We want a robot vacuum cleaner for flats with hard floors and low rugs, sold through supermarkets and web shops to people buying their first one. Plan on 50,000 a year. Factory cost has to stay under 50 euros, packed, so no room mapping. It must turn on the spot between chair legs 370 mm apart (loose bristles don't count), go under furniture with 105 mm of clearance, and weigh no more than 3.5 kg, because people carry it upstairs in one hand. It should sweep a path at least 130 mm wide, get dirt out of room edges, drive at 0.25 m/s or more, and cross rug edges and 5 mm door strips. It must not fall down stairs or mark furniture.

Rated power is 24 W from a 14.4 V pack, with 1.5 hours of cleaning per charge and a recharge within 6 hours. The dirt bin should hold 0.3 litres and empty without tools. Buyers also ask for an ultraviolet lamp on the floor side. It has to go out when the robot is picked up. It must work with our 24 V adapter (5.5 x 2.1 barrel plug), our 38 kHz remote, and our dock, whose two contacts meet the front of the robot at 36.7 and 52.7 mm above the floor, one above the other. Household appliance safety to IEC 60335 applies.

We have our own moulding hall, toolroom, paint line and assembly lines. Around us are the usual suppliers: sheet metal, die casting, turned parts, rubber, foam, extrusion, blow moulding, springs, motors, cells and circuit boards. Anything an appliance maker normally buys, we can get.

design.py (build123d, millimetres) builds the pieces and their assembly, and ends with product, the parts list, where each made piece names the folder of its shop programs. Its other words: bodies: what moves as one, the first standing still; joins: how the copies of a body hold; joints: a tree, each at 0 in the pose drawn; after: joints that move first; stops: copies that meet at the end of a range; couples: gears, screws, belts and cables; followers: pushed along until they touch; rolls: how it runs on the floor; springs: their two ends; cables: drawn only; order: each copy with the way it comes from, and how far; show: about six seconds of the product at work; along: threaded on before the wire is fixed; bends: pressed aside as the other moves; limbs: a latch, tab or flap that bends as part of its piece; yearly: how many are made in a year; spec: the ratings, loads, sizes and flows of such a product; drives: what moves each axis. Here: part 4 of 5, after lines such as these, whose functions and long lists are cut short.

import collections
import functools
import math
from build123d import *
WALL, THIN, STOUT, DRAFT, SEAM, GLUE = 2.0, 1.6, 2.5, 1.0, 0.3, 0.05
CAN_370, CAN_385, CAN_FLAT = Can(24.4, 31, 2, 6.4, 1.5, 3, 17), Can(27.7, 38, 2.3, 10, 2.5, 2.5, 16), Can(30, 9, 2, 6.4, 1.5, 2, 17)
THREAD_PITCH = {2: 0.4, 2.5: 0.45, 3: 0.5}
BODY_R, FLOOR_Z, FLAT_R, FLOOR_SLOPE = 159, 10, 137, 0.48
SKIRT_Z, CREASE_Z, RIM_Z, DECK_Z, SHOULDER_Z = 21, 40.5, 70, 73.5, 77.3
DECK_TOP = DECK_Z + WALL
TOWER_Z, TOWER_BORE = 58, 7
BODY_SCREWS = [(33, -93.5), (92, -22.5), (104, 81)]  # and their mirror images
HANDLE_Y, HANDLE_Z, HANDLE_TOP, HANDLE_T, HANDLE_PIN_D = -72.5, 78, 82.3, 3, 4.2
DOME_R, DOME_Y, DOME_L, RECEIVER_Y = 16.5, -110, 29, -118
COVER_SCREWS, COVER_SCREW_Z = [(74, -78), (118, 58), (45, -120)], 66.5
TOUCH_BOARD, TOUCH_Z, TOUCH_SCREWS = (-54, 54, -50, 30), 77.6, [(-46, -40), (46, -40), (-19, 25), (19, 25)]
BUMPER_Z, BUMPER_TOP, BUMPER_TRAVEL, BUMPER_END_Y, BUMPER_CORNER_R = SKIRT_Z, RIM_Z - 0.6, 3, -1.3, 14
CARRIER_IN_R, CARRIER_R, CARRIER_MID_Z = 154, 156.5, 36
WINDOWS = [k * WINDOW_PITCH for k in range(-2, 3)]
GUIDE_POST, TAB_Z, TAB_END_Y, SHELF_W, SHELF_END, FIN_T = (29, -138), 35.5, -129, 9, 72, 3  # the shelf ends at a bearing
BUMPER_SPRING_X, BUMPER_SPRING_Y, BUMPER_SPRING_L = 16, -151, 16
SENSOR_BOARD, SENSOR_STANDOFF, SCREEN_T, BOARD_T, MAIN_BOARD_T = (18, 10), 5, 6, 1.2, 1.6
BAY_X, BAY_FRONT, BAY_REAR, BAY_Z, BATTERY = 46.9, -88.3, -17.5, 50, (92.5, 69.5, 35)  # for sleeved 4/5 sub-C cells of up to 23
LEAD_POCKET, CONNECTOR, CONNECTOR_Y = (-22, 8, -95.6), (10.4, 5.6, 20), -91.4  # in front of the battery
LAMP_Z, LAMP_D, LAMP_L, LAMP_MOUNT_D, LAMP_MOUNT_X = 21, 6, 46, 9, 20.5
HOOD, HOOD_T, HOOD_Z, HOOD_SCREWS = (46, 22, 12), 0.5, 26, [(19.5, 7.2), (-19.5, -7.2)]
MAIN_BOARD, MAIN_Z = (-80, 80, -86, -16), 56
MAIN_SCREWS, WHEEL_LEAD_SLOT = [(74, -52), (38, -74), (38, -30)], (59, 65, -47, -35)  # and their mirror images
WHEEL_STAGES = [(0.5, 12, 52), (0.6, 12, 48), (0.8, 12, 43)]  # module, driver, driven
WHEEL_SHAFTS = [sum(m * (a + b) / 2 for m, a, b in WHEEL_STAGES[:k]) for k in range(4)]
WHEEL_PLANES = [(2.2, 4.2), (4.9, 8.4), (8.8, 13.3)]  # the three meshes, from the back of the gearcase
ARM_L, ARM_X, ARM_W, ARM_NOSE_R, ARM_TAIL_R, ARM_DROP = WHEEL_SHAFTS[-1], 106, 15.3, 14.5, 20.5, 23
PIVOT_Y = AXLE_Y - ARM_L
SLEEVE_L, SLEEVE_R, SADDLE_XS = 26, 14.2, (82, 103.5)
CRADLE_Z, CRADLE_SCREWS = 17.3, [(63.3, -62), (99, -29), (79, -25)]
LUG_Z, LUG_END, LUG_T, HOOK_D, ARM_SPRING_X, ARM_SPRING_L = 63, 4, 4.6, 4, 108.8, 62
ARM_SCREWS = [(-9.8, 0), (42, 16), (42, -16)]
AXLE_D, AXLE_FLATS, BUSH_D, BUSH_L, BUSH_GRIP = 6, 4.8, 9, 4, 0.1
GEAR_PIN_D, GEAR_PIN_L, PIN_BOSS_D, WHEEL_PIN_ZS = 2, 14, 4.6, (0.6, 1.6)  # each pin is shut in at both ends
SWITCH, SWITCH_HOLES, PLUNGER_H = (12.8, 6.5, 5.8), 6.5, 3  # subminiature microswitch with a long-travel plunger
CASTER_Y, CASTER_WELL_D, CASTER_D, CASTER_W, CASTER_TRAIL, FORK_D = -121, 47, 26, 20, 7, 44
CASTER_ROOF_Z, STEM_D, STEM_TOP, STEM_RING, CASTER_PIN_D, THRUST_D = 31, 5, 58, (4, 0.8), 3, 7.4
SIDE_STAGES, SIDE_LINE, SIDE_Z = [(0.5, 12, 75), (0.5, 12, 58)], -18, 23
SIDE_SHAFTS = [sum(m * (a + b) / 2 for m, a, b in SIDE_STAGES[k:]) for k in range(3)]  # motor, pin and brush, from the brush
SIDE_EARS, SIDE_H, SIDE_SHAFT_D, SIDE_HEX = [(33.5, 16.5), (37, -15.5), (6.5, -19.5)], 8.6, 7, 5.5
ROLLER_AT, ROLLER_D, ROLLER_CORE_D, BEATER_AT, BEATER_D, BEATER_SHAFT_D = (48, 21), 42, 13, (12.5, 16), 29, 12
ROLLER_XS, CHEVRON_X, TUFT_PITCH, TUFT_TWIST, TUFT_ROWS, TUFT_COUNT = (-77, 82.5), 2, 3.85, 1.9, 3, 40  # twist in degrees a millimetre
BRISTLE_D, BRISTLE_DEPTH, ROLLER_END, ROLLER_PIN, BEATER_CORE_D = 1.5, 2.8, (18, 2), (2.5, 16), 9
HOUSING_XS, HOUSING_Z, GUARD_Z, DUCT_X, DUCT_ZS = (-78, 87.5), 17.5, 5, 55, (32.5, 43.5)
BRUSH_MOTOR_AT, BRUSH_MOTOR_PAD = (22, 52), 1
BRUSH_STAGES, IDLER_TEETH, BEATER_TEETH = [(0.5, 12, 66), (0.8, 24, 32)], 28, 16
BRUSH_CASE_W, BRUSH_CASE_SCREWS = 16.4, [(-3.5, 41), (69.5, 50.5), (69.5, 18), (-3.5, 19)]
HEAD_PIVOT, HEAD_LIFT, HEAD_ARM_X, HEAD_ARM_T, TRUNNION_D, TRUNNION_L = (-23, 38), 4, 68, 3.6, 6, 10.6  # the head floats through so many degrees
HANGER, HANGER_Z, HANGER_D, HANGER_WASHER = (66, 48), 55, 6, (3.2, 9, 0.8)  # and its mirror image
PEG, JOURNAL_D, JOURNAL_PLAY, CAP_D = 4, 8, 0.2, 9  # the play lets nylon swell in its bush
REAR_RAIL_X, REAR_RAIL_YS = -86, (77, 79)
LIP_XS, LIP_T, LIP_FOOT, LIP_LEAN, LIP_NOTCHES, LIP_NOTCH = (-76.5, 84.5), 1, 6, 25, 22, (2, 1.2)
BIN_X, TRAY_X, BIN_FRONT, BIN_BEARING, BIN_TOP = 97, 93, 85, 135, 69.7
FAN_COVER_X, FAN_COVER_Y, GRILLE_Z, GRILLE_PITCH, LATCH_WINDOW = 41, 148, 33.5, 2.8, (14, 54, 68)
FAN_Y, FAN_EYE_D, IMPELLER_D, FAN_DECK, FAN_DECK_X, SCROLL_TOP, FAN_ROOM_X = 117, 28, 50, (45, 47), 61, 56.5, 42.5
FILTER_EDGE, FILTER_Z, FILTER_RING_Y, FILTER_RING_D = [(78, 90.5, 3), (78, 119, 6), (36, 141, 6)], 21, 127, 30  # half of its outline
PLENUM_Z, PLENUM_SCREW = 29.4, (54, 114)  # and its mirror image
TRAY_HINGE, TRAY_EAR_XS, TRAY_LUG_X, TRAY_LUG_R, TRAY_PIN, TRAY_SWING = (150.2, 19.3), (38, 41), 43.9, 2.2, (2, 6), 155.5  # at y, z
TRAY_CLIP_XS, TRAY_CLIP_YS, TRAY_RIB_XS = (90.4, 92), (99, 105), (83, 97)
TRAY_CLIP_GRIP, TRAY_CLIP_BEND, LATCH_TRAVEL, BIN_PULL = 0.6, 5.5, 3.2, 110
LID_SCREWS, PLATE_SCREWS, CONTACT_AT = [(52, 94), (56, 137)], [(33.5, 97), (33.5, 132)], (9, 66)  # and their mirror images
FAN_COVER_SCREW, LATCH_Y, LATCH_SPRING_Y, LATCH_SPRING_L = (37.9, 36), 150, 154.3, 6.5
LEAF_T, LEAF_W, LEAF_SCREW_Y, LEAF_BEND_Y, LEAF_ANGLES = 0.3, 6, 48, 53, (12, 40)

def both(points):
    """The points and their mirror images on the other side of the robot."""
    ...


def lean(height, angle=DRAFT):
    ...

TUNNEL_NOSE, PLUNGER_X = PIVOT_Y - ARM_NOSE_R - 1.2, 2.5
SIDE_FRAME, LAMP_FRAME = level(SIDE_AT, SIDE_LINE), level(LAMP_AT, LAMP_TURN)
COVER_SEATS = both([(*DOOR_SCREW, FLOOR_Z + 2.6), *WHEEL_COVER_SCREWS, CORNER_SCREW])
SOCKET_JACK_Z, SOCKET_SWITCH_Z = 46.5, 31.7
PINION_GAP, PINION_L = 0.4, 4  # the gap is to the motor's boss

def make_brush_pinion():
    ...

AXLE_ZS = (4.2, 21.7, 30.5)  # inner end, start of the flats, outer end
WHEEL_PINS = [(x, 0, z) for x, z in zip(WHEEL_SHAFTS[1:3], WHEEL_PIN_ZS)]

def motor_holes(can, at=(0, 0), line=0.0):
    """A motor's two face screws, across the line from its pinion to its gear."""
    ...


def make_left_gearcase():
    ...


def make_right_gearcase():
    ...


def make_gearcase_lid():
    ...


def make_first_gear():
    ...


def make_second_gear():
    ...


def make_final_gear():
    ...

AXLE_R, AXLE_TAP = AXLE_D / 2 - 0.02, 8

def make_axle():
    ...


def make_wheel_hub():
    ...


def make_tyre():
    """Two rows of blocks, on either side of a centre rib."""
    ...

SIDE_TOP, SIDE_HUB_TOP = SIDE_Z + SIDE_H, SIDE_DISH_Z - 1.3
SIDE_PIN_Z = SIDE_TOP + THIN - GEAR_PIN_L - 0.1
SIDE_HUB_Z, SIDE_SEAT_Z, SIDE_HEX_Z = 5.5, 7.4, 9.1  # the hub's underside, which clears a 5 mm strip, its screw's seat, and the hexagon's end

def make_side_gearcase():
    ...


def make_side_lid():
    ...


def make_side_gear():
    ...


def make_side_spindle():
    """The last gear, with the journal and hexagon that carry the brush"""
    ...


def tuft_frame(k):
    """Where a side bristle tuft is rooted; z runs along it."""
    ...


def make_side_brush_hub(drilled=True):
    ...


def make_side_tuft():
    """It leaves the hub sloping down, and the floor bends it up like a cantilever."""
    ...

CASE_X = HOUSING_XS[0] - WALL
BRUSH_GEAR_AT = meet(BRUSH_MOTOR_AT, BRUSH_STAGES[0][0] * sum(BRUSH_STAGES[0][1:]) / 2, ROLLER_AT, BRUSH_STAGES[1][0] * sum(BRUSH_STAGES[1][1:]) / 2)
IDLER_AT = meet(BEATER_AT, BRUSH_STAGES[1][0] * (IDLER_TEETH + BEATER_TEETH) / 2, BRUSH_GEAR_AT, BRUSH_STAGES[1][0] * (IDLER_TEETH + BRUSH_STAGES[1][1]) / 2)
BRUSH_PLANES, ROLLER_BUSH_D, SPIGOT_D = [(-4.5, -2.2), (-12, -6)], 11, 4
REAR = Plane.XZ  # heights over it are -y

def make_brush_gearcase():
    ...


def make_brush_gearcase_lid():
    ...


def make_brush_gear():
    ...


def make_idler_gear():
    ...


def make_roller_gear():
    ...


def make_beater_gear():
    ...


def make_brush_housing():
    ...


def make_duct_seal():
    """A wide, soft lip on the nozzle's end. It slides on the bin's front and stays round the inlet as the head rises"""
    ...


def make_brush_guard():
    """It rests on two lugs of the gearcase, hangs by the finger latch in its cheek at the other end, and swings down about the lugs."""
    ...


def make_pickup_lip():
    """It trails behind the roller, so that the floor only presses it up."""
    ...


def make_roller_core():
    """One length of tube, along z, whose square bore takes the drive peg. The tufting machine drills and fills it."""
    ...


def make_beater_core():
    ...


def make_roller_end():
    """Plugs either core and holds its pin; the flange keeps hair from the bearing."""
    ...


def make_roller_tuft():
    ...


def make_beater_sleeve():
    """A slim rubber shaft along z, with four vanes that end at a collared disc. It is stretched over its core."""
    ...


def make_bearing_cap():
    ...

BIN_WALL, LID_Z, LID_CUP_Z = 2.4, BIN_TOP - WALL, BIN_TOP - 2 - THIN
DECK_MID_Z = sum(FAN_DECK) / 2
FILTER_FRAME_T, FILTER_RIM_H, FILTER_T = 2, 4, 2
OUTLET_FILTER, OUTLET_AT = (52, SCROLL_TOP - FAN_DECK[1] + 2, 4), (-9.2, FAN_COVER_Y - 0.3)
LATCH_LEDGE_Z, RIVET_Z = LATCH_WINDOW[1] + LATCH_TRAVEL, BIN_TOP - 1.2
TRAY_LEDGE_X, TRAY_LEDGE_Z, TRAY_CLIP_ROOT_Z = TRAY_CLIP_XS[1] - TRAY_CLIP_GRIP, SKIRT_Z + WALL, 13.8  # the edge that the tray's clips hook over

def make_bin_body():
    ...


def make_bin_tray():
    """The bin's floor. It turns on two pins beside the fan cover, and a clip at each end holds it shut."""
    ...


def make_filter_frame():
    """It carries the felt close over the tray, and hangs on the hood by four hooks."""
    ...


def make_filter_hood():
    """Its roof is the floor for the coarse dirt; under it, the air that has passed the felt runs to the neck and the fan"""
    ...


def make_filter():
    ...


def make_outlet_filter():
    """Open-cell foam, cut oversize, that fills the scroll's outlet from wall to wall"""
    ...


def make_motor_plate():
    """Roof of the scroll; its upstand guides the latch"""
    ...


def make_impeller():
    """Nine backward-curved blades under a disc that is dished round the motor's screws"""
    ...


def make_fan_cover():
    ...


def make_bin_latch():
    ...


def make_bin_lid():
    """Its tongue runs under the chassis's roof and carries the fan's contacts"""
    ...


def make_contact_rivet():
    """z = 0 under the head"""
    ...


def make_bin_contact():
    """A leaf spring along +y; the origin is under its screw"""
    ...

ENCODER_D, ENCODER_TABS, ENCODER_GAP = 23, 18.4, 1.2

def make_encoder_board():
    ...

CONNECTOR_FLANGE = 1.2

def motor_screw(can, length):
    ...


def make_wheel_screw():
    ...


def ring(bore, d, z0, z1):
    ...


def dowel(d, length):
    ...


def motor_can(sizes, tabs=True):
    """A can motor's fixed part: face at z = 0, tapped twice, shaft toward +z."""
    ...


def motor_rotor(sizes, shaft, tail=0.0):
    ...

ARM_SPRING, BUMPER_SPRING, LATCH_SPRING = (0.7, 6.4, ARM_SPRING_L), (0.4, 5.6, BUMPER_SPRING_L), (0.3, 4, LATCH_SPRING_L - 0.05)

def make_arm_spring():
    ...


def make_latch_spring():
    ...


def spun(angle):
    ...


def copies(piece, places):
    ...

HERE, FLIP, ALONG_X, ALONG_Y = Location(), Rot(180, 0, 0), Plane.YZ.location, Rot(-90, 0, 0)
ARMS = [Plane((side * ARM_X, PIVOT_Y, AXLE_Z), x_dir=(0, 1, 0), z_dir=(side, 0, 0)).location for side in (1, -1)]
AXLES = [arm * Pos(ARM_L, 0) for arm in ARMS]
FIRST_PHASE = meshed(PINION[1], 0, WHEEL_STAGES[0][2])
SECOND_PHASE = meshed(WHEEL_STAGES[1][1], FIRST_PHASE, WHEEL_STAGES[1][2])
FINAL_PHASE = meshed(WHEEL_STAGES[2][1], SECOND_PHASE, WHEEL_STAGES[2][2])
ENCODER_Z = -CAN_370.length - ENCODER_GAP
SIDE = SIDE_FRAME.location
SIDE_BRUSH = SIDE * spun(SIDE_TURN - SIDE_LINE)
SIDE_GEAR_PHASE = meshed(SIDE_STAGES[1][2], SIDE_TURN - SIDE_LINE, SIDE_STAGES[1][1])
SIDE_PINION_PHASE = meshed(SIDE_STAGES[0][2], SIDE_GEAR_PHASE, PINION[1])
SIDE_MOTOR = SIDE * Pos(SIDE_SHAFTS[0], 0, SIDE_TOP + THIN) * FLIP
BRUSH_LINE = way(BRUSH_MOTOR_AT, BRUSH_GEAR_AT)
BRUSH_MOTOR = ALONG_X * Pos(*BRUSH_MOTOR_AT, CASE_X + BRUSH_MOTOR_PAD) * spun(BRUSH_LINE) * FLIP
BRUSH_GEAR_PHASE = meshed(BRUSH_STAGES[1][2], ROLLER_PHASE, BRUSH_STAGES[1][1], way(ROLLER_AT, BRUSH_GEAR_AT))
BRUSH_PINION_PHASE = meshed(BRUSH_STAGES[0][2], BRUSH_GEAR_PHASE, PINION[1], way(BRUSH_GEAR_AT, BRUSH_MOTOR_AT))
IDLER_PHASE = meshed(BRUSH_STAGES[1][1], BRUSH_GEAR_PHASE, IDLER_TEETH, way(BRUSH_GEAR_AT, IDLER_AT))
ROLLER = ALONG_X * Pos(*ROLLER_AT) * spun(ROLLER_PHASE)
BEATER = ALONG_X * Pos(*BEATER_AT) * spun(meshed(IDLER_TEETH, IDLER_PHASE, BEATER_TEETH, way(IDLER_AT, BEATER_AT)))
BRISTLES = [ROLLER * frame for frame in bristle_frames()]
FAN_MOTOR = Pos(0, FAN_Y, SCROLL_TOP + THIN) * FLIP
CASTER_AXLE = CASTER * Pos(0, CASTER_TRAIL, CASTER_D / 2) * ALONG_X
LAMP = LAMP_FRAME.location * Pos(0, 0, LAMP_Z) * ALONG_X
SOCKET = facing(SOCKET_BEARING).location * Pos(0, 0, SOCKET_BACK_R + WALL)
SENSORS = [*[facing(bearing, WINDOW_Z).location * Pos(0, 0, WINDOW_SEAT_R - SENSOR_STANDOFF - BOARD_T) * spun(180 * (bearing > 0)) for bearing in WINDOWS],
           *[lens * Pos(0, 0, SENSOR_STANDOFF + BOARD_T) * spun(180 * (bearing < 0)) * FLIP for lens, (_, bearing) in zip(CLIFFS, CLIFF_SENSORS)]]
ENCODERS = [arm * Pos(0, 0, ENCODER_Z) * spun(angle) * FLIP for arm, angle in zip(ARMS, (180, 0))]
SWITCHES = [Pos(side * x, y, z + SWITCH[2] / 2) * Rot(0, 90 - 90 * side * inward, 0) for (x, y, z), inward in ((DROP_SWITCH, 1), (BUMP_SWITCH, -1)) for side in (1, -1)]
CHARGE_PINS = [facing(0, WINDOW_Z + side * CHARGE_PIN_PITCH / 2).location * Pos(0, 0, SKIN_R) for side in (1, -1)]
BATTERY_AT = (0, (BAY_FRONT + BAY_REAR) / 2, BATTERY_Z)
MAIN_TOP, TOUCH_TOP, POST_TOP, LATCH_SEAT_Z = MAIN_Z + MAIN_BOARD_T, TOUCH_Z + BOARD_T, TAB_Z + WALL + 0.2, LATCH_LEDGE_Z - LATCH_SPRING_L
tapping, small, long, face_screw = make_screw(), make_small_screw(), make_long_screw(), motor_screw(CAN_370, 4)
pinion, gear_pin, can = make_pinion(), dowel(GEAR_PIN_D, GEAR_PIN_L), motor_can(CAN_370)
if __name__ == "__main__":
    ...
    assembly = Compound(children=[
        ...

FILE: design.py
        ARMS[0] * make_left_gearcase(),  # Left gearcase-1
        ARMS[1] * make_right_gearcase(),  # Right gearcase-1
        *copies(make_gearcase_lid(), ARMS),  # Gearcase lid
        *copies(can, ARMS),  # Wheel motor
        *copies(motor_rotor(CAN_370, 6, 8), ARMS),  # Wheel motor rotor
        *copies(make_encoder_board(), ENCODERS),  # Encoder board
        *copies(ring(CAN_370.shaft - 0.02, 10, -6.2, -3.2), [arm * Pos(0, 0, ENCODER_Z) for arm in ARMS]),  # Encoder magnet
        *copies(pinion, [at * Pos(0, 0, CAN_370.boss_h + PINION_GAP) for at in (*ARMS, SIDE_MOTOR * spun(-SIDE_PINION_PHASE))]),  # Pinion
        *copies(make_first_gear(), [arm * Pos(WHEEL_SHAFTS[1], 0) * spun(FIRST_PHASE) for arm in ARMS]),  # First gear
        *copies(make_second_gear(), [arm * Pos(WHEEL_SHAFTS[2], 0) * spun(SECOND_PHASE) for arm in ARMS]),  # Second gear
        *copies(make_final_gear(), [axle * spun(FINAL_PHASE) for axle in AXLES]),  # Final gear
        *copies(gear_pin, [*[arm * Pos(*pin) for arm in ARMS for pin in WHEEL_PINS], SIDE * Pos(SIDE_SHAFTS[1], 0, SIDE_PIN_Z)]),  # Gear pin
        *copies(make_axle(), AXLES),  # Axle
        *copies(ring(AXLE_D + 0.01, BUSH_D, -BUSH_L, 0), [axle * Pos(0, 0, z) for axle in AXLES for z in (WHEEL_PLANES[1][1] - 0.1, AXLE_ZS[1] - 0.7)]),  # Axle bush
        *copies(make_wheel_hub(), AXLES),  # Wheel hub

        *copies(make_tyre(), AXLES),  # Tyre
        *copies(make_arm_spring(), [Pos(*p) * ALONG_Y for p in both([(ARM_SPRING_X, PIVOT_Y + HOOK_D / 2, LUG_Z)])]),  # Arm spring
        SIDE * make_side_gearcase(),  # Side gearcase-1
        SIDE * make_side_lid(),  # Side lid-1
        SIDE_MOTOR * can,  # Side motor-1
        SIDE_MOTOR * motor_rotor(CAN_370, 6),  # Side motor rotor-1
        SIDE * Pos(SIDE_SHAFTS[1], 0) * spun(SIDE_GEAR_PHASE) * make_side_gear(),  # Side gear-1
        SIDE_BRUSH * make_side_spindle(),  # Side spindle-1
        SIDE_BRUSH * make_side_brush_hub(),  # Side brush hub-1
        *copies(make_side_tuft(), [SIDE_BRUSH * tuft_frame(k) for k in range(4)]),  # Side bristles
        HERE * make_brush_housing(),  # Brush housing-1
        HERE * make_duct_seal(),  # Duct seal-1
        *copies(ring(*HANGER_WASHER[:2], 0, HANGER_WASHER[2]), [Pos(*p, HANGER_Z) for p in both([HANGER])]),  # Hanger washer
        HERE * make_brush_gearcase(),  # Brush gearcase-1
        HERE * make_brush_gearcase_lid(),  # Brush gearcase lid-1
        BRUSH_MOTOR * motor_can(CAN_385),  # Brush motor-1
        BRUSH_MOTOR * motor_rotor(CAN_385, 7),  # Brush motor rotor-1
        BRUSH_MOTOR * Pos(0, 0, CAN_385.boss_h + PINION_GAP) * spun(BRUSH_LINE - BRUSH_PINION_PHASE) * make_brush_pinion(),  # Brush pinion-1
        ALONG_X * Pos(*BRUSH_GEAR_AT, CASE_X) * spun(BRUSH_GEAR_PHASE) * make_brush_gear(),  # Brush gear-1
        ALONG_X * Pos(*IDLER_AT, CASE_X) * spun(IDLER_PHASE) * make_idler_gear(),  # Idler gear-1
        ROLLER * Pos(0, 0, CASE_X) * make_roller_gear(),  # Roller gear-1
        BEATER * Pos(0, 0, CASE_X) * make_beater_gear(),  # Beater gear-1
        *copies(dowel(GEAR_PIN_D, 18), [ALONG_X * Pos(*at, CASE_X - 18) for at in (BRUSH_GEAR_AT, IDLER_AT)]),  # Brush gear pin
        *copies(ring(JOURNAL_D + 0.02, ROLLER_BUSH_D, 0, BUSH_L), [at * Pos(0, 0, CASE_X - THIN) for at in (ROLLER, BEATER)]),  # Roller bush
        ROLLER * make_roller_core(),  # Roller core-1
        BEATER * make_beater_core(),  # Beater core-1
        *copies(make_roller_end(), [ROLLER, BEATER]),  # Roller end
        *copies(dowel(*ROLLER_PIN), [at * Pos(0, 0, ROLLER_XS[1] - ROLLER_PIN[1] / 2) for at in (ROLLER, BEATER)]),  # Roller pin
        *copies(make_roller_tuft(), BRISTLES),  # Roller tuft
        ALONG_X * Pos(*BEATER_AT) * make_beater_sleeve(),  # Beater sleeve-1
        *copies(make_bearing_cap(), [ALONG_X * Pos(*at) for at in (ROLLER_AT, BEATER_AT)]),  # Bearing cap
        HERE * make_brush_guard(),  # Brush guard-1
        Pos(0, REAR_RAIL_YS[0], GUARD_Z) * Rot(90 + LIP_LEAN, 0, 0) * Pos(0, 0, GLUE) * make_pickup_lip(),  # Pickup lip-1
        HERE * make_bin_body(),  # Bin body-1
        HERE * make_bin_tray(),  # Bin tray-1
        *copies(dowel(*TRAY_PIN), [ALONG_X * Pos(*TRAY_HINGE, x) for x in (TRAY_LUG_X - 0.1 - TRAY_PIN[1], 0.1 - TRAY_LUG_X)]),  # Tray pin
        HERE * make_bin_lid(),  # Bin lid-1
        HERE * make_filter_hood(),  # Filter hood-1
        HERE * make_filter_frame(),  # Filter frame-1
        Pos(0, 0, FILTER_Z + FILTER_FRAME_T) * make_filter(),  # Filter-1
        HERE * make_motor_plate(),  # Motor plate-1
        FAN_MOTOR * motor_can(CAN_FLAT, tabs=False),  # Fan motor-1
        FAN_MOTOR * motor_rotor(CAN_FLAT, 9.3),  # Fan motor rotor-1
        Pos(0, FAN_Y) * make_impeller(),  # Impeller-1
        HERE * make_fan_cover(),  # Fan cover-1
        Pos(*OUTLET_AT, (FAN_DECK[1] + SCROLL_TOP) / 2) * REAR.location * make_outlet_filter(),  # Outlet filter-1
        HERE * make_bin_latch(),  # Bin latch-1
        Pos(0, LATCH_SPRING_Y, LATCH_SEAT_Z) * make_latch_spring(),  # Latch spring-1
        *copies(make_contact_rivet(), [Pos(*p, RIVET_Z) for p in both([CONTACT_AT])]),  # Contact rivet
        *copies(make_bin_contact(), [Pos(*p, RIM_Z + WALL) for p in both([(CONTACT_AT[0], LEAF_SCREW_Y)])]),  # Bin contact
        *copies(tapping, [Pos(*p, TOWER_Z) * FLIP for p in both(BODY_SCREWS)]),  # Body screw
        *copies(tapping, [Pos(*p, COVER_SCREW_Z) * FLIP for p in both(COVER_SCREWS)]),  # Top screw
        *copies(tapping, [Pos(*seat) * FLIP for seat in COVER_SEATS]),  # Cover screw
        *copies(tapping, [Pos(*p, CRADLE_Z - STOUT) * FLIP for p in both(CRADLE_SCREWS)]),  # Cradle screw
        *copies(tapping, [Pos(*p, HANGER_Z + HANGER_WASHER[2]) for p in both([HANGER])]),  # Hanger screw
        *copies(small, [LAMP_FRAME.location * Pos(*p, HOOD_Z + HOOD_T) for p in HOOD_SCREWS]),  # Hood screw
        *copies(small, [Pos(*p, MAIN_TOP) for p in both(MAIN_SCREWS)]),  # Board screw
        *copies(tapping, [Pos(*p, POST_TOP + 0.5) for p in both([GUIDE_POST])]),  # Bumper screw
        *copies(small, [at * FLIP for at in SENSORS]),  # Sensor screw
        *copies(small, [Pos(*p, TOUCH_TOP) for p in TOUCH_SCREWS]),  # Touch screw
        *copies(small, [arm * Pos(*p, ARM_W - (WALL if p[0] < 0 else 0)) for arm in ARMS for p in ARM_SCREWS]),  # Gearcase screw
        *copies(small, [ALONG_X * Pos(*p, CASE_X - BRUSH_CASE_W - THIN) * FLIP for p in BRUSH_CASE_SCREWS]),  # Brush lid screw
        *copies(small, [ALONG_X * Pos(*p, HOUSING_XS[0]) for p in BRUSH_CASE_SCREWS[:2]]),  # Flange screw
        *copies(small, [Pos(*p, LID_CUP_Z + THIN) for p in both(LID_SCREWS)]),  # Bin lid screw
        *copies(small, [Pos(*p, SCROLL_TOP + THIN) for p in both(PLATE_SCREWS)]),  # Plate screw
        *copies(small, [REAR.location * Pos(*p, BIN_WALL - lean(DECK_MID_Z - p[1]) - FAN_COVER_Y) for p in both([FAN_COVER_SCREW])]),  # Fan cover screw
        *copies(small, [Pos(*p, FAN_DECK[1]) for p in both([PLENUM_SCREW])]),  # Filter hood screw
        *copies(small, [Pos(*p, RIM_Z + WALL + LEAF_T) for p in both([(CONTACT_AT[0], LEAF_SCREW_Y)])]),  # Contact screw
        SIDE_BRUSH * Pos(0, 0, SIDE_SEAT_Z) * FLIP * small,  # Side brush screw-1
        *copies(long, [SIDE * Pos(*p, SIDE_TOP + THIN) for p in SIDE_EARS]),  # Side drive screw
        *copies(face_screw, [at * Pos(*p, THIN) for at in (*ARMS, SIDE_MOTOR) for p in motor_holes(CAN_370)]),  # Motor screw
        *copies(motor_screw(CAN_385, 5), [BRUSH_MOTOR * Pos(*p, THIN + BRUSH_MOTOR_PAD) for p in motor_holes(CAN_385)]),  # Brush motor screw
        *copies(motor_screw(CAN_FLAT, 4), [FAN_MOTOR * Pos(*p, THIN) for p in motor_holes(CAN_FLAT)]),  # Fan motor screw
        *copies(make_wheel_screw(), [axle * Pos(0, 0, AXLE_ZS[2] + 1.8) for axle in AXLES]),  # Wheel screw
    ])


# Wiring

# The main board's sockets, of JST's series XH, PH and SH: series, pins, and the middle of the mouth. Those on an edge face outward, the others up.
# The two charging leads take the outer pins of three and the receiver's plug has an empty fourth way, so that none fits a motor's or a sensor's socket
X0, X1, Y0, _ = MAIN_BOARD
PLUGS = {"battery": ("XH", 3, 0, Y0), "power switch": ("XH", 2, X0, -33.5), "jack": ("PH", 3, -62.5, -20.5), "charging pins": ("PH", 3, 18.5, Y0),
         "left wheel": ("PH", 5, 51, -41), "right wheel": ("PH", 5, -51, -41), "brush motor": ("PH", 2, -44, -21), "side motor": ("PH", 2, X0, -79), "fan": ("PH", 2, 0, -21),
         "lamp": ("PH", 2, 66, Y0), "touch": ("PH", 6, -21, -27), "receiver": ("SH", 4, -10.3, Y0),
         "sensor 1": ("SH", 3, X0, -69.5), "sensor 2": ("SH", 3, -46, Y0), "sensor 3": ("SH", 3, 9.8, Y0), "sensor 4": ("SH", 3, 54, Y0), "sensor 5": ("SH", 3, X1, -69.5),
         "sensor 6": ("SH", 3, -24, Y0), "sensor 7": ("SH", 3, 46, Y0), "sensor 8": ("SH", 3, X0, -61), "sensor 9": ("SH", 3, X1, -61),
         "left drop": ("SH", 2, X1, -43), "right drop": ("SH", 2, X0, -43), "left bump": ("SH", 2, 68.5, -60.5), "right bump": ("SH", 2, -68.5, -60.5)}
SERIES = {"XH": (2.5, 3.0, 7.0), "PH": (2.0, 2.4, 6.0), "SH": (1.0, 1.5, 4.25)}  # pitch, and height of the mouth on a socket that lies or stands
SENSOR_PLUG_X, ENCODER_PLUG_Y, TOUCH_PLUG_Y, BEND = 5.7, 7.6, -44.5, 3.1  # the last is a bend's radius, in diameters
LEAD_D, THIN_LEAD_D, SIGNAL_D, HIGH_WAY_Z, ROOF_WAY_Z = 1.3, 0.9, 1.6, 71, (RIM_Z + WALL + DECK_Z) / 2
POLES = [(-1, "red plastic"), (1, "black plastic")]


def spot(place, *local):
    return [round(v, 3) for v in (place * Pos(*local)).position]


def heading(place, *local):
    return [round(b - a, 3) for a, b in zip(spot(place, 0, 0, 0), spot(place, *local))]


def plug(name, lead_in, pole=0):
    """The last two corners of a cable: in line with a socket, and in its mouth. Poles -1 and 1 are its outer pins."""
    series, pins, x, y = PLUGS[name]
    pitch, lying, standing = SERIES[series]
    off, end = pole * pitch * (pins - 1) / 2, -3 if series == "XH" else 0  # an XH plug's leads are crimped deeper in
    if y == Y0:
        return [(x + off, y - out, MAIN_TOP + lying) for out in (lead_in, end)]
    if x in (X0, X1):
        return [(x + math.copysign(1, x) * out, y + off, MAIN_TOP + lying) for out in (lead_in, end)]
    return [(x + off, y, MAIN_TOP + standing + out) for out in (lead_in, 0)]


def cable(d, finish, *corners, start="body", end="body", cores=1):
    """A cable along the corners, bent round each. Its first bend moves with the body that it starts on."""
    points = [Vector(*corner) for corner in corners]
    ways = [(b - a).normalized() for a, b in zip(points, points[1:])]
    stations = [(points[0], ways[0])]
    for corner, before, after in zip(points[1:], ways, ways[1:]):
        reach = BEND * d * math.tan(math.radians(before.get_angle(after)) / 2)
        stations += [(corner - before * reach, before), (corner + after * reach, after)]
    stations.append((points[-1], ways[-1]))
    return {"d": d, "cores": cores, "finish": finish, "through": [[start if k < 3 else end, [round(v, 2) for v in at], [round(v, 3) for v in to]] for k, (at, to) in enumerate(stations)]}


def sensor_cable(k, lead_out, lead_in, *between):
    ends = [spot(SENSORS[k - 1], SENSOR_PLUG_X, 0, -SERIES["SH"][2] - out) for out in (0, lead_out)]
    return cable(SIGNAL_D, "grey plastic", *ends, *between, *plug(f"sensor {k}", lead_in), start="bumper" if k <= len(WINDOWS) else "body", cores=3)


def side_cables(side, k, sign):
    wheel = spot(ENCODERS[k - 1], 0, ENCODER_PLUG_Y, BOARD_T + SERIES["SH"][2])
    socket = plug(f"{side} wheel", 6.5)
    riser, over_switch = (sign * (WHEEL_LEAD_SLOT[0] + WHEEL_LEAD_SLOT[1]) / 2, socket[0][1]), 66.5
    cables = [cable(1.7, "grey plastic", wheel, (riser[0], *wheel[1:]), (*riser, wheel[2]), (*riser, socket[0][2]), *socket, start=f"{side} arm", cores=5),
              sensor_cable(5 if sign > 0 else 1, 7, 9, (sign * 130, -69.5, over_switch), (sign * 101, -69.5, over_switch)), sensor_cable(7 if sign > 0 else 6, 31.7, 18),
              sensor_cable(9 if sign > 0 else 8, 5, 9, *[(sign * x, y, z) for x, y, z in ((128.5, -43, 42), (128.5, -43, over_switch), (128.5, -61, over_switch), (101, -61, over_switch))])]
    for (pole, finish), pin in zip(POLES, (-5.08, 0) if sign < 0 else (0, -5.08)):  # common and normally open
        x, y, z = spot(SWITCHES[k + 1], pin, SWITCH[1] + 2.5, 0)
        socket = plug(f"{side} bump", HIGH_WAY_Z + 1.2 * (pin < 0) - MAIN_TOP - SERIES["SH"][2], pole)
        cables.append(cable(THIN_LEAD_D, finish, (x, y, z), (x, y + 3.2, z), (x, y + 3.2, socket[0][2]), *socket))
    for (pole, finish), pin in zip(POLES, (-5.08, 5.08)):  # common and normally closed
        x, y, z = spot(SWITCHES[k - 1], pin, SWITCH[1] + 2.5, 0)
        over_spring = LUG_Z + 4.6
        cables.append(cable(THIN_LEAD_D, finish, (x, y, z), (x, y + 4.5 - 1.5 * pole, z), (x, y + 4.5 - 1.5 * pole, over_spring), (sign * 103, -36 - pole, over_spring), *plug(f"{side} drop", 14, -pole)))
    return cables


def lead_pairs(pole, finish):
    """One lead of each pair."""
    x, y, z = tab = spot(SOCKET, -pole * 3.5, SOCKET_SWITCH_Z, -16)
    lane, socket = -115.2 + pole * 0.9, plug("power switch", 8, pole)
    switch = [tab, (lane, 46, z), (lane, 38, HIGH_WAY_Z), (lane, socket[0][1], HIGH_WAY_Z), (-98, socket[0][1], HIGH_WAY_Z), *socket]
    lane, socket = -112.1 - pole * 0.7, plug("jack", HIGH_WAY_Z - MAIN_TOP - SERIES["PH"][2], pole)
    jack = [spot(SOCKET, pole * 1.5, SOCKET_JACK_Z, -13), spot(SOCKET, pole * 1.5, SOCKET_JACK_Z, -21), (lane, 42, HIGH_WAY_Z), *[(x, -29.6 - pole * 0.9, HIGH_WAY_Z) for x in (lane, socket[0][0])], *socket]
    x, y, z = tab = spot(CHARGE_PINS[pole > 0], 0, 0, -6)
    pins = [tab, (x, y + 10, z), *([(14, -130, 64)] if pole < 0 else [(0, -133, 50), (19, -114, 54)]), *plug("charging pins", 14, pole)]
    x, y, z = tab = spot(SIDE_MOTOR, pole * ENCODER_TABS / 2, 0, -CAN_370.length - 2)
    side = [tab, (-90 - 2 * pole, -98 - 3 * pole, z), *plug("side motor", 10 + 2 * pole, pole)]
    x, y, z = tab = spot(BRUSH_MOTOR, pole * ENCODER_TABS / 2, 0, -CAN_385.length - 2)
    socket = plug("brush motor", 4.5, pole)
    brush = [tab, (x + 1.5 + 2 * pole, y - 10, socket[0][2] - 3), (socket[0][0], -6, socket[0][2]), *socket]
    x, y, z = bend = spot(LAMP, 0, 0, pole * (LAMP_L / 2 + 5))
    lamp = [spot(LAMP, 0, 0, pole * LAMP_L / 2), bend, (x, y, z + 14), *plug("lamp", 12, pole)]
    socket, x = plug("fan", ROOF_WAY_Z - MAIN_TOP - SERIES["PH"][2], pole), pole * CONTACT_AT[0]
    feed = [(x, LEAF_SCREW_Y - 4, ROOF_WAY_Z), (x, 34, ROOF_WAY_Z), (socket[0][0], 16, ROOF_WAY_Z), *socket]
    z = RIVET_Z - 3.8
    fan = [(x, CONTACT_AT[1] + 1, z), (x, CONTACT_AT[1] + 6, z), (pole * 1.2, BIN_FRONT - 4, z + 1.4), (pole * 1.2, BIN_FRONT + 6, z + 1.4), (pole * 1.2, FAN_Y - CAN_FLAT.d / 2, z - 2)]
    return [*[cable(LEAD_D, finish, *corners) for corners in (switch, jack, side, lamp)], cable(LEAD_D, finish, *brush, start="head"), cable(LEAD_D, finish, *pins, start="bumper"),
            cable(1.2, finish, *feed), cable(1.2, finish, *fan, start="bin", end="bin")]


def other_cables():
    front, top, battery = BATTERY_AT[1] - BATTERY[1] / 2 + 0.5, BAY_Z + WALL, []
    for d, finish, pin in ((LEAD_D, "red plastic", -1), (THIN_LEAD_D, "white plastic", 0), (LEAD_D, "black plastic", 1)):
        socket = plug("battery", Y0 - CONNECTOR_Y, pin)
        x, y, _ = socket[0]
        side, low = LEAD_POCKET[0] + 6 - x, FLOOR_Z + 7.5 - x  # the loop lets the pack come out before it is unplugged
        battery += [cable(d, finish, (side, front, BAY_Z - 6), (side, y, BAY_Z - 6), (side, y, low), (x, y, low), (x, y, top - CONNECTOR[2])), cable(d, finish, (x, y, top + CONNECTOR_FLANGE), *socket)]
    socket = plug("touch", 5)
    ribbon = [(0, TOUCH_PLUG_Y, TOUCH_Z - SERIES["SH"][2]), *[(x, y, socket[0][2]) for x, y in ((0, TOUCH_PLUG_Y), (28, TOUCH_PLUG_Y), (28, socket[0][1]))], *socket]
    loop = [(x, y, 65.5) for x, y in ((0, RECEIVER_Y), (-26, RECEIVER_Y), (-26, RECEIVER_Y + 11))]  # like the flat cable's, it lets the top be lifted and unplugged
    return [*battery, cable(1.2, "grey plastic", *ribbon, cores=6),
            cable(SIGNAL_D, "grey plastic", (0, RECEIVER_Y, DECK_TOP + GLUE), *loop, *plug("receiver", 16), cores=3),
            sensor_cable(2, 6, 29), sensor_cable(3, 9, 36), sensor_cable(4, 6, 29)]


CABLES = [*side_cables("left", 1, 1), *side_cables("right", 2, -1), *[lead for pole in POLES for lead in lead_pairs(*pole)], *other_cables()]


# The product

RED, BLACK, GREY, IVORY = "#8e141c paint", "#1b1b1e plastic", "#c4c6c8 plastic", "#e8e4d8 plastic"
UP, DOWN, LEFT, RIGHT, AHEAD, BEHIND = [0, 0, 1], [0, 0, -1], [1, 0, 0], [-1, 0, 0], [0, -1, 0], [0, 1, 0]
SIDES = [("left", 1, 1), ("right", 2, -1)]  # name, number of its copies, sign of x
ACETAL = "acetal (POM)"


def made(material, finish, *names, **words):
    return {name: {"folder": name.lower().replace(" ", "_"), "material": material, "finish": finish, **words} for name in names}


def bought(what, *names, **words):
    return {name: {"bought": what, **words} for name in names}


def motor(name, can, what, can_grams, rotor_grams):
    what = f"{what}; shaft {can.shaft}, boss {can.boss_d}, two M{can.thread} {can.holes} apart"
    threads = [{"male": False, "d": can.thread, "pitch": THREAD_PITCH[can.thread], "from": [*p, 0], "to": [*p, -3.2]} for p in motor_holes(can)]
    return {**bought(what, name, finish="zinc steel", grams=can_grams, threads=threads), **bought(what, name + " rotor", finish="steel", grams=rotor_grams)}


def named(name, *numbers):
    return [f"{name}-{k}" for k in numbers]


def put(names, source=None, travel=40, **words):
    return {"put": names if isinstance(names, list) else [names], **({"from": list(source), "travel": travel} if source else {}), **words}


def hinge(name, on, at, axis, **words):
    return {"name": name, "type": "hinge", "on": on, "moves": name, "at": list(at), "axis": axis, **words}


def slide(name, on, at, axis, travel, **words):
    return {"name": name, "type": "slide", "on": on, "moves": name, "at": list(at), "axis": axis, "range": [0, travel], **words}


def geared(follower, driver, follower_teeth, driver_teeth, *between):
    return {"follows": follower, "drive": driver, "ratio": -driver_teeth / follower_teeth, "between": list(between)}


def wheel_module(side, k, sign):
    out, back, case = [sign, 0, 0], [-sign, 0, 0], f"{side.title()} gearcase-1"
    return {"group": f"{side} wheel module", "steps": [
        put(case), put([f"Wheel motor-{k}", f"Wheel motor rotor-{k}"], back), put(named("Motor screw", 2 * k - 1, 2 * k), out), put(f"Pinion-{k}", out),
        put([f"Axle bush-{2 * k - 1}", *named("Gear pin", 2 * k - 1, 2 * k)], out), put(f"First gear-{k}", out), put(f"Second gear-{k}", out),
        {"group": f"{side} axle", "steps": [put(f"Axle-{k}"), put(f"Final gear-{k}", back)]}, put(f"@{side} axle", out),
        {"group": f"{side} lid", "steps": [put(f"Gearcase lid-{k}"), put(f"Axle bush-{2 * k}", out)]}, put(f"@{side} lid", out),
        put(named("Gearcase screw", 3 * k - 2, 3 * k - 1, 3 * k), out), put(f"Encoder board-{k}", back), put(f"Encoder magnet-{k}", back),
        {"group": f"{side} wheel", "steps": [put(f"Wheel hub-{k}"), put(f"Tyre-{k}", out)]}, put(f"@{side} wheel", out), put(f"Wheel screw-{k}", out)]}


def sensor_unit(holder, k):
    behind = heading(SENSORS[k - 1], 0, 0, -1)
    pins = [put(named("Charging pin", 1, 2), AHEAD)] if holder == "Centre window-1" else []
    return {"group": f"sensor {k}", "steps": [put(holder), *pins, put(f"Light screen-{k}", behind), put(f"Sensor board-{k}", behind), put(f"Sensor screw-{k}", behind)]}


def roller_end(k):
    return [{"group": f"roller end {k}", "steps": [put(f"Roller end-{k}"), put(f"Roller pin-{k}", LEFT)]}, put(f"@roller end {k}", LEFT), put(f"Bearing cap-{k}", LEFT)]


def tufting():
    """A step for each pair of tufts that point the same way."""
    pairs = [(row * TUFT_COUNT + k + 1, (row + 1) * TUFT_COUNT - k) for row in range(TUFT_ROWS) for k in range(TUFT_COUNT // 2)]
    return [put(named("Roller tuft", *two), heading(BRISTLES[two[0] - 1], 0, 0, 1), 8) for two in pairs]


WINDOW_COPIES = [*named("Bumper window", 1, 2), "Centre window-1", *named("Bumper window", 3, 4)]
ROLLER_WAY_OUT, TUFTS = [[4.4, 0, 0], [0, 0, -60]], named("Roller tuft", *range(1, len(BRISTLES) + 1))

product = {
    "name": "Robot vacuum cleaner",
    "yearly": 50000,
    "pieces": {
        **made("PC-ABS V0", BLACK, "Chassis", "Battery door"),
        **made("ABS", RED, "Body shell", "Top cover", "Bin body", "Fan cover"),
        **made("PC-ABS", RED, "Handle"),
        **made("PC", "#15191e plastic", "Touch panel", "Start key", "Mode key"),
        **made("PC", "#dfe3e8 plastic", "Light guide"),
        **made("PC", "#120c14 plastic", "Receiver dome"),  # this tint and the windows' pass infrared
        **made("PC", "#4b4f57 plastic", "Bumper window", "Centre window"),
        **made("PC", "clear", "Cliff lens", "Bin tray"),
        **made("ABS", BLACK, "Bumper carrier", "Left wheel cover", "Right wheel cover", "Left corner cover", "Right corner cover", "Socket holder", "Left gearcase",
               "Right gearcase", "Gearcase lid", "Side lid", "Brush housing", "Brush gearcase", "Brush guard", "Roller core", "Beater core", "Roller end", "Bin lid", "Motor plate", "Bin latch", "Left cradle", "Right cradle"),
        **made("ABS", GREY, "Filter frame", "Filter hood"),
        **made(ACETAL, IVORY, "First gear", "Final gear", "Side gear", "Brush gear", "Beater gear"),
        **made("PA6", IVORY, "Second gear", "Side spindle", "Roller gear", "Idler gear"),
        **made("PA6-GF30", BLACK, "Wheel hub", "Brush gearcase lid"),
        **made(ACETAL, BLACK, "Caster fork", "Bearing cap", "Side gearcase", "Impeller"),
        **made("PA6", BLACK, "Caster roller", "Side brush hub"),
        **made("rubber EPDM", "#232733 rubber", "Bumper skin", "Rim strip"),
        **made("rubber NR", "black rubber", "Tyre"),
        **made("rubber EPDM", "black rubber", "Beater sleeve", "Pickup lip", "Duct seal"),
        **made("felt", "white felt", "Filter"),
        **made("foam", "black foam", "Battery pad", "Outlet filter", "Light screen"),  # the filter's is open-celled and the others' closed
        **made("brass C360", "brass", "Pinion", "Brush pinion"),
        **made("aluminium 1050-H14", "aluminium", "Lamp hood"),
        **made("free-cutting steel 11SMnPb30", "steel", "Axle", threads=[{"male": False, "d": 3, "pitch": 0.5, "from": [0, 0, AXLE_ZS[2]], "to": [0, 0, AXLE_ZS[2] - AXLE_TAP]}]),
        **made("cold-heading steel C10C", "zinc steel", "Caster stem", "Caster pin"),
        **made("brass C260", "nickel", "Charging pin", "Contact rivet"),
        **made("phosphor bronze", "nickel", "Bin contact", flexible=True),
        **made("spring steel", "steel", "Arm spring", "Bumper spring", "Latch spring"),
        **made("FR4", "green", "Main board", "Touch board", "Sensor board", "Encoder board"),
        **motor("Wheel motor", CAN_370, "brushed DC motor 370, 12 V 2.5 W 5500 rpm, knurled shaft with a plain tail", 37, 18),
        **motor("Side motor", CAN_370, "brushed DC motor 370, 12 V 2.5 W 5500 rpm, suppressed, knurled shaft", 37, 17),
        **motor("Brush motor", CAN_385, "brushed DC motor 385, 12 V 6 W 7700 rpm, suppressed", 56, 29),
        **motor("Fan motor", CAN_FLAT, "flat brushless motor with its driver, 14.4 V 8 W 11000 rpm, knurled shaft", 24, 14),
        **bought("NiMH battery pack 14.4 V 2.2 Ah, 12 cells 4/5 SC, with thermistor and resettable fuse", "Battery", finish="#2f7d4b plastic", grams=550),
        **bought("3-way panel socket and plug, pitch 2.5, 3 A", "Battery connector", finish=BLACK, grams=1.5),  # the plug comes on the pack's leads, and is fitted with it
        **bought("plastic-bonded ferrite encoder ring magnet 10 x 2 x 3, 6 poles", "Encoder magnet", finish="dark grey", grams=0.8),
        **bought("subminiature changeover microswitch 30 V 0.1 A, long-travel plunger", "Microswitch", finish=BLACK, grams=0.6),
        **bought("subminiature changeover microswitch 30 V 0.1 A, long-travel plunger", "Switch plunger", finish="red plastic", grams=0.05),
        **bought("ultraviolet tube lamp 6 x 46 with its inverter, 14 V 1 W", "Ultraviolet lamp", finish="#c9c2ee", material="glass", grams=4),
        **bought("frosted quartz glass pane 32 x 20 x 1.5", "Lamp window", finish="#8d9094", material="glass", grams=2.1),  # quartz passes the lamp's ultraviolet
        **bought("silicone sleeve 6 x 9 x 4", "Lamp mount", finish="white rubber", material="silicone", grams=0.2),
        **bought("conductive foam pad 10 x 3", "Key pad", finish="grey foam", material="foam", grams=0.05),
        **bought("infrared receiver module 38 kHz 3.3 V", "Infrared receiver", finish=BLACK, grams=1),
        **bought("SWITCH rocker", "Power switch"),
        **bought("JACK 5.5x2.1", "Charging jack"),
        **bought("panel nut M8 x 1", "Jack nut", finish="nickel", grams=0.6, threads=[{"male": False, "d": 8, "pitch": 1, "from": [0, 0, 0], "to": [0, 0, 2]}]),
        **bought("sintered bronze bush 6 x 9 x 4", "Axle bush", finish="bronze", material="sintered bronze", grams=0.9),
        **bought("sintered bronze bush 8 x 11 x 4", "Roller bush", finish="bronze", material="sintered bronze", grams=1.2),
        **bought("nylon bristle tuft 3 x 72", "Side bristles", finish="#e4e6ea plastic", material="PA6", grams=0.4, flexible=True),
        **bought("nylon bristle tuft 1.5 x 18, stapled", "Roller tuft", finish="#26262a plastic", material="PA6", grams=0.03, flexible=True),
        **bought("ISO2338 2x14", "Gear pin"), **bought("ISO2338 2x18", "Brush gear pin"), **bought("ISO2338 2.5x16", "Roller pin"),
        **bought("half-length grooved pin ISO 8745 2 x 6", "Tray pin", finish="steel", grams=0.15),  # its grooves are in the lug
        **bought("large washer ISO 7093 M3, 3.2 x 9 x 0.8", "Hanger washer", finish="zinc steel", grams=0.35),
        **bought("ORING 4x0.8", "Stem ring"), **bought("ISO7089 M3", "Bumper washer"),
        **bought("TAPPING 2.9x9.5", "Body screw", "Top screw", "Cover screw", "Cradle screw", "Hanger screw", "Bumper screw"),
        **bought("TAPPING 2.2x6.5", "Board screw", "Sensor screw", "Touch screw", "Gearcase screw", "Brush lid screw", "Flange screw", "Bin lid screw", "Plate screw", "Fan cover screw", "Filter hood screw", "Contact screw",
                 "Side brush screw", "Hood screw"),
        **bought("TAPPING 2.2x16", "Side drive screw"),
        # A motor's face takes no longer screw. These four are bought with a nylon locking patch
        **bought("ISO7045 M3x4", "Motor screw"), **bought("ISO7045 M2.5x5", "Brush motor screw"), **bought("ISO7045 M2x4", "Fan motor screw"), **bought("ISO7045 M3x8", "Wheel screw"),
    },
    "bodies": {
        "body": ["Chassis-1"],
        **{name: parts for side, k, _ in SIDES for name, parts in {
            f"{side} arm": [f"{side.title()} gearcase-1", f"Gearcase lid-{k}", f"Wheel motor-{k}", f"Encoder board-{k}", *named("Gearcase screw", 3 * k - 2, 3 * k - 1, 3 * k),
                            *[copy for name in ("Motor screw", "Gear pin", "Axle bush") for copy in named(name, 2 * k - 1, 2 * k)]],
            f"{side} rotor": [f"Wheel motor rotor-{k}", f"Pinion-{k}", f"Encoder magnet-{k}"],
            f"{side} first gear": [f"First gear-{k}"],
            f"{side} second gear": [f"Second gear-{k}"],
            f"{side} wheel": [f"Axle-{k}", f"Final gear-{k}", f"Wheel hub-{k}", f"Tyre-{k}", f"Wheel screw-{k}"],
            f"{side} drop switch": [f"Switch plunger-{k}"],
            f"{side} bump switch": [f"Switch plunger-{k + 2}"]}.items()},
        "caster": ["Caster fork-1", "Caster stem-1", "Stem ring-1", "Caster pin-1"],
        "caster roller": ["Caster roller-1"],
        "side brush": ["Side spindle-1", "Side brush hub-1", "Side brush screw-1", *named("Side bristles", 1, 2, 3, 4)],
        "side gear": ["Side gear-1"],
        "side rotor": ["Side motor rotor-1", "Pinion-3"],
        "head": ["Brush housing-1", "Duct seal-1", "Brush gearcase-1", "Brush gearcase lid-1", "Brush motor-1", "Brush guard-1", "Pickup lip-1", *named("Brush lid screw", 1, 2, 3, 4),
                 *[copy for name in ("Brush motor screw", "Brush gear pin", "Roller bush", "Bearing cap", "Flange screw", "Hanger washer", "Hanger screw") for copy in named(name, 1, 2)]],
        "roller": ["Roller gear-1", "Roller core-1", "Roller end-1", "Roller pin-1", *TUFTS],
        "beater": ["Beater gear-1", "Beater core-1", "Roller end-2", "Roller pin-2", "Beater sleeve-1"],
        "brush gear": ["Brush gear-1"],
        "idler": ["Idler gear-1"],
        "brush rotor": ["Brush motor rotor-1", "Brush pinion-1"],
        "bumper": ["Bumper carrier-1", "Bumper skin-1", *WINDOW_COPIES, *named("Charging pin", 1, 2), *[copy for name in ("Light screen", "Sensor board", "Sensor screw") for copy in named(name, *range(1, 6))]],
        "handle": ["Handle-1"],
        "bin": ["Bin body-1", "Bin lid-1", "Filter hood-1", "Filter frame-1", "Filter-1", "Outlet filter-1", "Motor plate-1", "Fan motor-1", "Fan cover-1", "Latch spring-1",
                *[copy for name in ("Contact rivet", "Fan motor screw", "Fan cover screw", "Filter hood screw", "Tray pin") for copy in named(name, 1, 2)],
                *named("Bin lid screw", 1, 2, 3, 4), *named("Plate screw", 1, 2, 3, 4)],
        "tray": ["Bin tray-1"],
        "fan": ["Fan motor rotor-1", "Impeller-1"],
        "bin latch": ["Bin latch-1"],
    },

    "joins": [
        ["Touch panel-1", "Top cover-1", "glue"], ["Light guide-1", "Touch panel-1", "glue"], ["Infrared receiver-1", "Body shell-1", "glue"], ["Lamp window-1", "Chassis-1", "glue"],
        *[[key, "Light guide-1", "glue"] for key in ["Start key-1", *named("Mode key", 1, 2, 3)]], *[[pad, "Touch board-1", "glue"] for pad in named("Key pad", 1, 2, 3, 4)],
        ["Rim strip-1", "Body shell-1", "glue"], ["Bumper skin-1", "Bumper carrier-1", "glue"], *[[window, "Bumper carrier-1", "glue"] for window in WINDOW_COPIES],
        *[[f"Cliff lens-{k}", "Chassis-1", "glue"] for k in range(1, 5)], *[[f"Microswitch-{k}", "Chassis-1", "press"] for k in range(1, 5)],
        *[[f"Light screen-{k}", holder, "glue"] for k, holder in enumerate([*WINDOW_COPIES, *named("Cliff lens", 1, 2, 3, 4)], 1)],
        ["Power switch-1", "Socket holder-1", "snap"], ["Battery connector-1", "Chassis-1", "snap"], ["Battery pad-1", "Battery-1", "glue"],
        *[join for side, k, _ in SIDES for join in (
            [f"Charging pin-{k}", "Centre window-1", "press"], [f"Contact rivet-{k}", "Bin lid-1", "press"], [f"Lamp mount-{k}", "Ultraviolet lamp-1", "press"], [f"Lamp mount-{k}", "Chassis-1", "press"],
            [f"Pinion-{k}", f"Wheel motor rotor-{k}", "press"], [f"Encoder magnet-{k}", f"Wheel motor rotor-{k}", "press"], [f"Encoder board-{k}", f"Wheel motor-{k}", "solder"],
            *[[part, f"{side.title()} gearcase-1", "press"] for part in (f"Axle bush-{2 * k - 1}", *named("Gear pin", 2 * k - 1, 2 * k))], [f"Axle bush-{2 * k}", f"Gearcase lid-{k}", "press"],
            [f"Final gear-{k}", f"Axle-{k}", "press"], [f"Tyre-{k}", f"Wheel hub-{k}", "press"],
            [f"Brush gear pin-{k}", "Brush gearcase-1", "press"], [f"Roller bush-{k}", "Brush gearcase-1", "press"],
            [f"Roller end-{k}", ("Roller core-1", "Beater core-1")[k - 1], "press"], [f"Roller pin-{k}", f"Roller end-{k}", "press"], [f"Tray pin-{k}", "Bin body-1", "press"])],
        ["Caster stem-1", "Caster fork-1", "press"], ["Caster pin-1", "Caster fork-1", "press"], ["Stem ring-1", "Caster stem-1", "snap"],
        ["Pinion-3", "Side motor rotor-1", "press"], ["Gear pin-5", "Side gearcase-1", "press"], *[[tuft, "Side brush hub-1", "glue"] for tuft in named("Side bristles", 1, 2, 3, 4)],
        ["Brush pinion-1", "Brush motor rotor-1", "press"], *[[tuft, "Roller core-1", "press"] for tuft in TUFTS], ["Beater sleeve-1", "Beater core-1", "press"],
        ["Brush guard-1", "Brush housing-1", "snap"], ["Pickup lip-1", "Brush guard-1", "glue"], ["Duct seal-1", "Brush housing-1", "glue"],
        ["Impeller-1", "Fan motor rotor-1", "press"], ["Filter-1", "Filter frame-1", "glue"], ["Filter frame-1", "Filter hood-1", "snap"],
    ],
    "joints": [
        *[joint for side, k, sign in SIDES for joint in (
            hinge(f"{side} arm", "body", spot(ARMS[k - 1], 0, 0, -SLEEVE_L / 2), LEFT, range=[-ARM_DROP, 0], lifted=True, **({"after": {"side brush": 45}} if sign < 0 else {})),
            hinge(f"{side} wheel", f"{side} arm", spot(AXLES[k - 1], 0, 0, ARM_W), LEFT),
            hinge(f"{side} second gear", f"{side} arm", spot(ARMS[k - 1], WHEEL_SHAFTS[2], 0, ARM_W / 2), LEFT),
            hinge(f"{side} first gear", f"{side} arm", spot(ARMS[k - 1], WHEEL_SHAFTS[1], 0, ARM_W / 2), LEFT),
            hinge(f"{side} rotor", f"{side} arm", spot(ARMS[k - 1], 0, 0, 0), LEFT),
            slide(f"{side} drop switch", "body", spot(SWITCHES[k - 1], -PLUNGER_X, 0, 0), BEHIND, PLUNGER_H),
            slide(f"{side} bump switch", "body", spot(SWITCHES[k + 1], -PLUNGER_X, 0, 0), BEHIND, PLUNGER_H))],
        hinge("caster", "body", (0, CASTER_Y, STEM_TOP - 5), UP),  # it also pulls out downward for cleaning
        hinge("caster roller", "caster", spot(CASTER_AXLE, 0, 0, 0), LEFT),
        hinge("side brush", "body", spot(SIDE, 0, 0, SIDE_Z), UP),
        hinge("side gear", "body", spot(SIDE, SIDE_SHAFTS[1], 0, SIDE_Z + 5), UP),
        hinge("side rotor", "body", spot(SIDE_MOTOR, 0, 0, 0), UP),
        hinge("head", "body", (0, *HEAD_PIVOT), LEFT, range=[0, HEAD_LIFT]),  # it hangs by its own weight, and rugs and sills lift it
        *[hinge(name, "head", (CASE_X, *at), RIGHT) for name, at in (("roller", ROLLER_AT), ("brush gear", BRUSH_GEAR_AT), ("brush rotor", BRUSH_MOTOR_AT), ("idler", IDLER_AT), ("beater", BEATER_AT))],
        slide("bumper", "body", (0, GUIDE_POST[1], TAB_Z), BEHIND, BUMPER_TRAVEL),  # struck off centre it also yaws on its two posts
        hinge("handle", "body", (0, HANDLE_Y, HANDLE_Z), RIGHT, range=[0, 90], holds_by="hand"),
        slide("bin", "body", (0, BIN_FRONT, CREASE_Z), BEHIND, BIN_PULL, comes_out=True, after={"bin latch": LATCH_TRAVEL - 0.1}),
        slide("bin latch", "bin", (0, LATCH_Y, LATCH_LEDGE_Z), DOWN, LATCH_TRAVEL - 0.05),
        hinge("fan", "bin", spot(FAN_MOTOR, 0, 0, 0), DOWN),
        hinge("tray", "bin", (0, *TRAY_HINGE), LEFT, range=[0, TRAY_SWING], lifted=True, holds_by=["Bin tray-1", "Bin body-1"],
              after={"bin latch": LATCH_TRAVEL - 0.1, "bin": BIN_PULL, **{f"{side} tray clip": TRAY_CLIP_BEND for side, _, _ in SIDES}}),
    ],
    "limbs": [{"name": f"{side} tray clip", "of": "Bin tray-1", "at": [sign * sum(TRAY_CLIP_XS) / 2, sum(TRAY_CLIP_YS) / 2, TRAY_CLIP_ROOT_Z], "axis": [0, -sign, 0], "range": [0, TRAY_CLIP_BEND],
               "box": [[sign * sum(TRAY_CLIP_XS) / 2 + way * 1.5, sum(TRAY_CLIP_YS) / 2 + way * 3.5, z] for way, z in ((-1, TRAY_CLIP_ROOT_Z), (1, TRAY_LEDGE_Z + 4))]} for side, _, sign in SIDES],
    "stops": [
        *[stop for side, k, _ in SIDES for stop in ({"joint": f"{side} arm", "at": 0, "between": [f"Gearcase lid-{k}", "Chassis-1"]},
                                                    {"joint": f"{side} arm", "at": -ARM_DROP, "between": [f"{side.title()} gearcase-1", "Chassis-1"]})],
        *[{"joint": "bumper", "at": at, "between": ["Bumper carrier-1", "Chassis-1"]} for at in (0, BUMPER_TRAVEL)],
        {"joint": "head", "at": 0, "between": ["Hanger washer-1", "Chassis-1"]}, {"joint": "head", "at": HEAD_LIFT, "between": ["Brush housing-1", "Chassis-1"]},
        {"joint": "tray", "at": 0, "between": ["Bin tray-1", "Bin body-1"]}, {"joint": "tray", "at": TRAY_SWING, "between": ["Bin tray-1", "Fan cover-1"]},
        *[{"joint": "handle", "at": at, "between": ["Handle-1", "Body shell-1"]} for at in (0, 90)],
        {"joint": "bin latch", "at": 0, "between": ["Bin latch-1", "Bin lid-1"]}, {"joint": "bin latch", "at": LATCH_TRAVEL - 0.05, "between": ["Bin latch-1", "Fan cover-1"]},
    ],
    "couples": [
        *[couple for side, k, _ in SIDES for couple in (
            geared(f"{side} second gear", f"{side} wheel", *WHEEL_STAGES[2][1:], f"Second gear-{k}", f"Final gear-{k}"),
            geared(f"{side} first gear", f"{side} second gear", *WHEEL_STAGES[1][1:], f"First gear-{k}", f"Second gear-{k}"),
            geared(f"{side} rotor", f"{side} first gear", *WHEEL_STAGES[0][1:], f"Pinion-{k}", f"First gear-{k}"))],
        geared("side gear", "side brush", *SIDE_STAGES[1][1:], "Side gear-1", "Side spindle-1"),
        geared("side rotor", "side gear", *SIDE_STAGES[0][1:], "Pinion-3", "Side gear-1"),
        geared("brush gear", "roller", *BRUSH_STAGES[1][1:], "Brush gear-1", "Roller gear-1"),
        geared("brush rotor", "brush gear", *BRUSH_STAGES[0][1:], "Brush pinion-1", "Brush gear-1"),
        geared("idler", "brush gear", IDLER_TEETH, BRUSH_STAGES[1][1], "Idler gear-1", "Brush gear-1"),
        geared("beater", "idler", BEATER_TEETH, IDLER_TEETH, "Beater gear-1", "Idler gear-1"),
    ],
    "followers": [follower for side, k, _ in SIDES for follower in ({"joint": f"{side} drop switch", "between": [f"Switch plunger-{k}", f"{side.title()} gearcase-1"], "toward": -1},
                                                                    {"joint": f"{side} bump switch", "between": [f"Switch plunger-{k + 2}", "Bumper carrier-1"], "toward": -1})],
    "bends": [["Duct seal-1", "Bin body-1"], *[[f"Bin contact-{k}", f"Contact rivet-{k}"] for k in (1, 2)], *[[tuft, part] for tuft in named("Side bristles", 1, 2, 3, 4) for part in ("Tyre-2", "Right gearcase-1")]],
    "springs": [
        *[spring for side, k, sign in SIDES for spring in (
            {"copy": f"Arm spring-{k}", "from": [f"{side} arm", [sign * ARM_SPRING_X, PIVOT_Y + HOOK_D / 2, LUG_Z]], "to": ["body", [sign * ARM_SPRING_X, PIVOT_Y + HOOK_D / 2 + ARM_SPRING_L, LUG_Z]]},
            {"copy": f"Bumper spring-{k}", "from": ["bumper", [sign * BUMPER_SPRING_X, BUMPER_SPRING_Y, CARRIER_MID_Z]], "to": ["body", [sign * BUMPER_SPRING_X, BUMPER_SPRING_Y + BUMPER_SPRING_L, CARRIER_MID_Z]]})],
        {"copy": "Latch spring-1", "from": ["bin", [0, LATCH_SPRING_Y, LATCH_SEAT_Z]], "to": ["bin latch", [0, LATCH_SPRING_Y, LATCH_SEAT_Z + LATCH_SPRING[2]]]},
    ],
    "rolls": {"along": AHEAD, "wheels": [["left wheel", "Tyre-1"], ["right wheel", "Tyre-2"], ["caster roller", "Caster roller-1"]]},
    "drives": [
        *[{"joint": f"{side} wheel", "by": [f"Wheel motor-{k}", f"Wheel motor rotor-{k}"], "rated": 0.12, "peak": 0.3, "speed": 530} for side, k, _ in SIDES],
        {"joint": "roller", "by": ["Brush motor-1", "Brush motor rotor-1"], "rated": 0.04, "peak": 0.1, "speed": 6300},
        {"joint": "side brush", "by": ["Side motor-1", "Side motor rotor-1"], "rated": 0.02, "peak": 0.08, "speed": 1090},
        {"joint": "fan", "by": ["Fan motor-1", "Fan motor rotor-1"], "rated": 0.005, "peak": 0.01, "speed": 66000},
    ],
    # Rails. Battery: 14.4 V, 1.7 A at work, through a 3 A resettable fuse and the power switch, which cuts every drive.
    # Logic: 3.3 V, 0.15 A from a step-down converter, fed by the battery or the charger, which shuts off under 10 V.
    # Charge: 24 V from the jack or the bumper's pins, through a 0.75 A resettable fuse, an overheat switch and a step-down stage that a comparator holds at 0.5 A.
    # Wheel motors: a DRV8870 bridge each, limited to 1 A, on one five-core cable with the Hall encoder, which goes to a timer input.
    # Brush motor (1.2 A peak), side motor (0.6 A), fan (0.6 A, through the bin contacts) and lamp: a low-side MOSFET and a pair of leads each.
    # Five bumper sensors and four cliff sensors: an analogue input and a three-core cable each; so has the receiver, on a timer input.
    # Bump and drop switches: an input and a pair of leads each; a drop switch that is open or unplugged holds the lamp's MOSFET off, and so does the controller when a cliff sensor loses the floor. Touch board: I2C on a flat cable.
    "cables": CABLES,
    "order": [
        put("Chassis-1"),
        *[step for k in range(1, 5) for step in (sensor_unit(f"Cliff lens-{k}", k + 5), put(f"@sensor {k + 5}", DOWN))],
        put("Lamp window-1", DOWN),
        {"group": "lamp", "steps": [put("Ultraviolet lamp-1"), put("Lamp mount-1", heading(LAMP, 0, 0, 1)), put("Lamp mount-2", heading(LAMP, 0, 0, -1))]}, put("@lamp", UP, 70),
        put("Lamp hood-1", UP, 70), put(named("Hood screw", 1, 2), UP, 70),
        *[put([f"Microswitch-{k}", f"Switch plunger-{k}"], UP, 50) for k in range(1, 5)],
        {"group": "socket", "steps": [put("Socket holder-1"), put("Charging jack-1", heading(SOCKET, 0, 0, 1)), put("Jack nut-1", heading(SOCKET, 0, 0, -1)), put("Power switch-1", heading(SOCKET, 0, 0, 1))]},
        put("@socket", UP, 60), put("Battery connector-1", UP), put(named("Bin contact", 1, 2), UP), put(named("Contact screw", 1, 2), UP),
        put("Side gearcase-1", UP, 70), put("Gear pin-5", UP, 70), put("Side spindle-1", UP, 70), put("Side gear-1", UP, 70),
        {"group": "side motor", "steps": [put("Side lid-1"), put(["Side motor-1", "Side motor rotor-1"], UP), put(named("Motor screw", 5, 6), DOWN), put("Pinion-3", DOWN)]},
        put("@side motor", UP, 70), put(named("Side drive screw", 1, 2, 3), UP, 70),
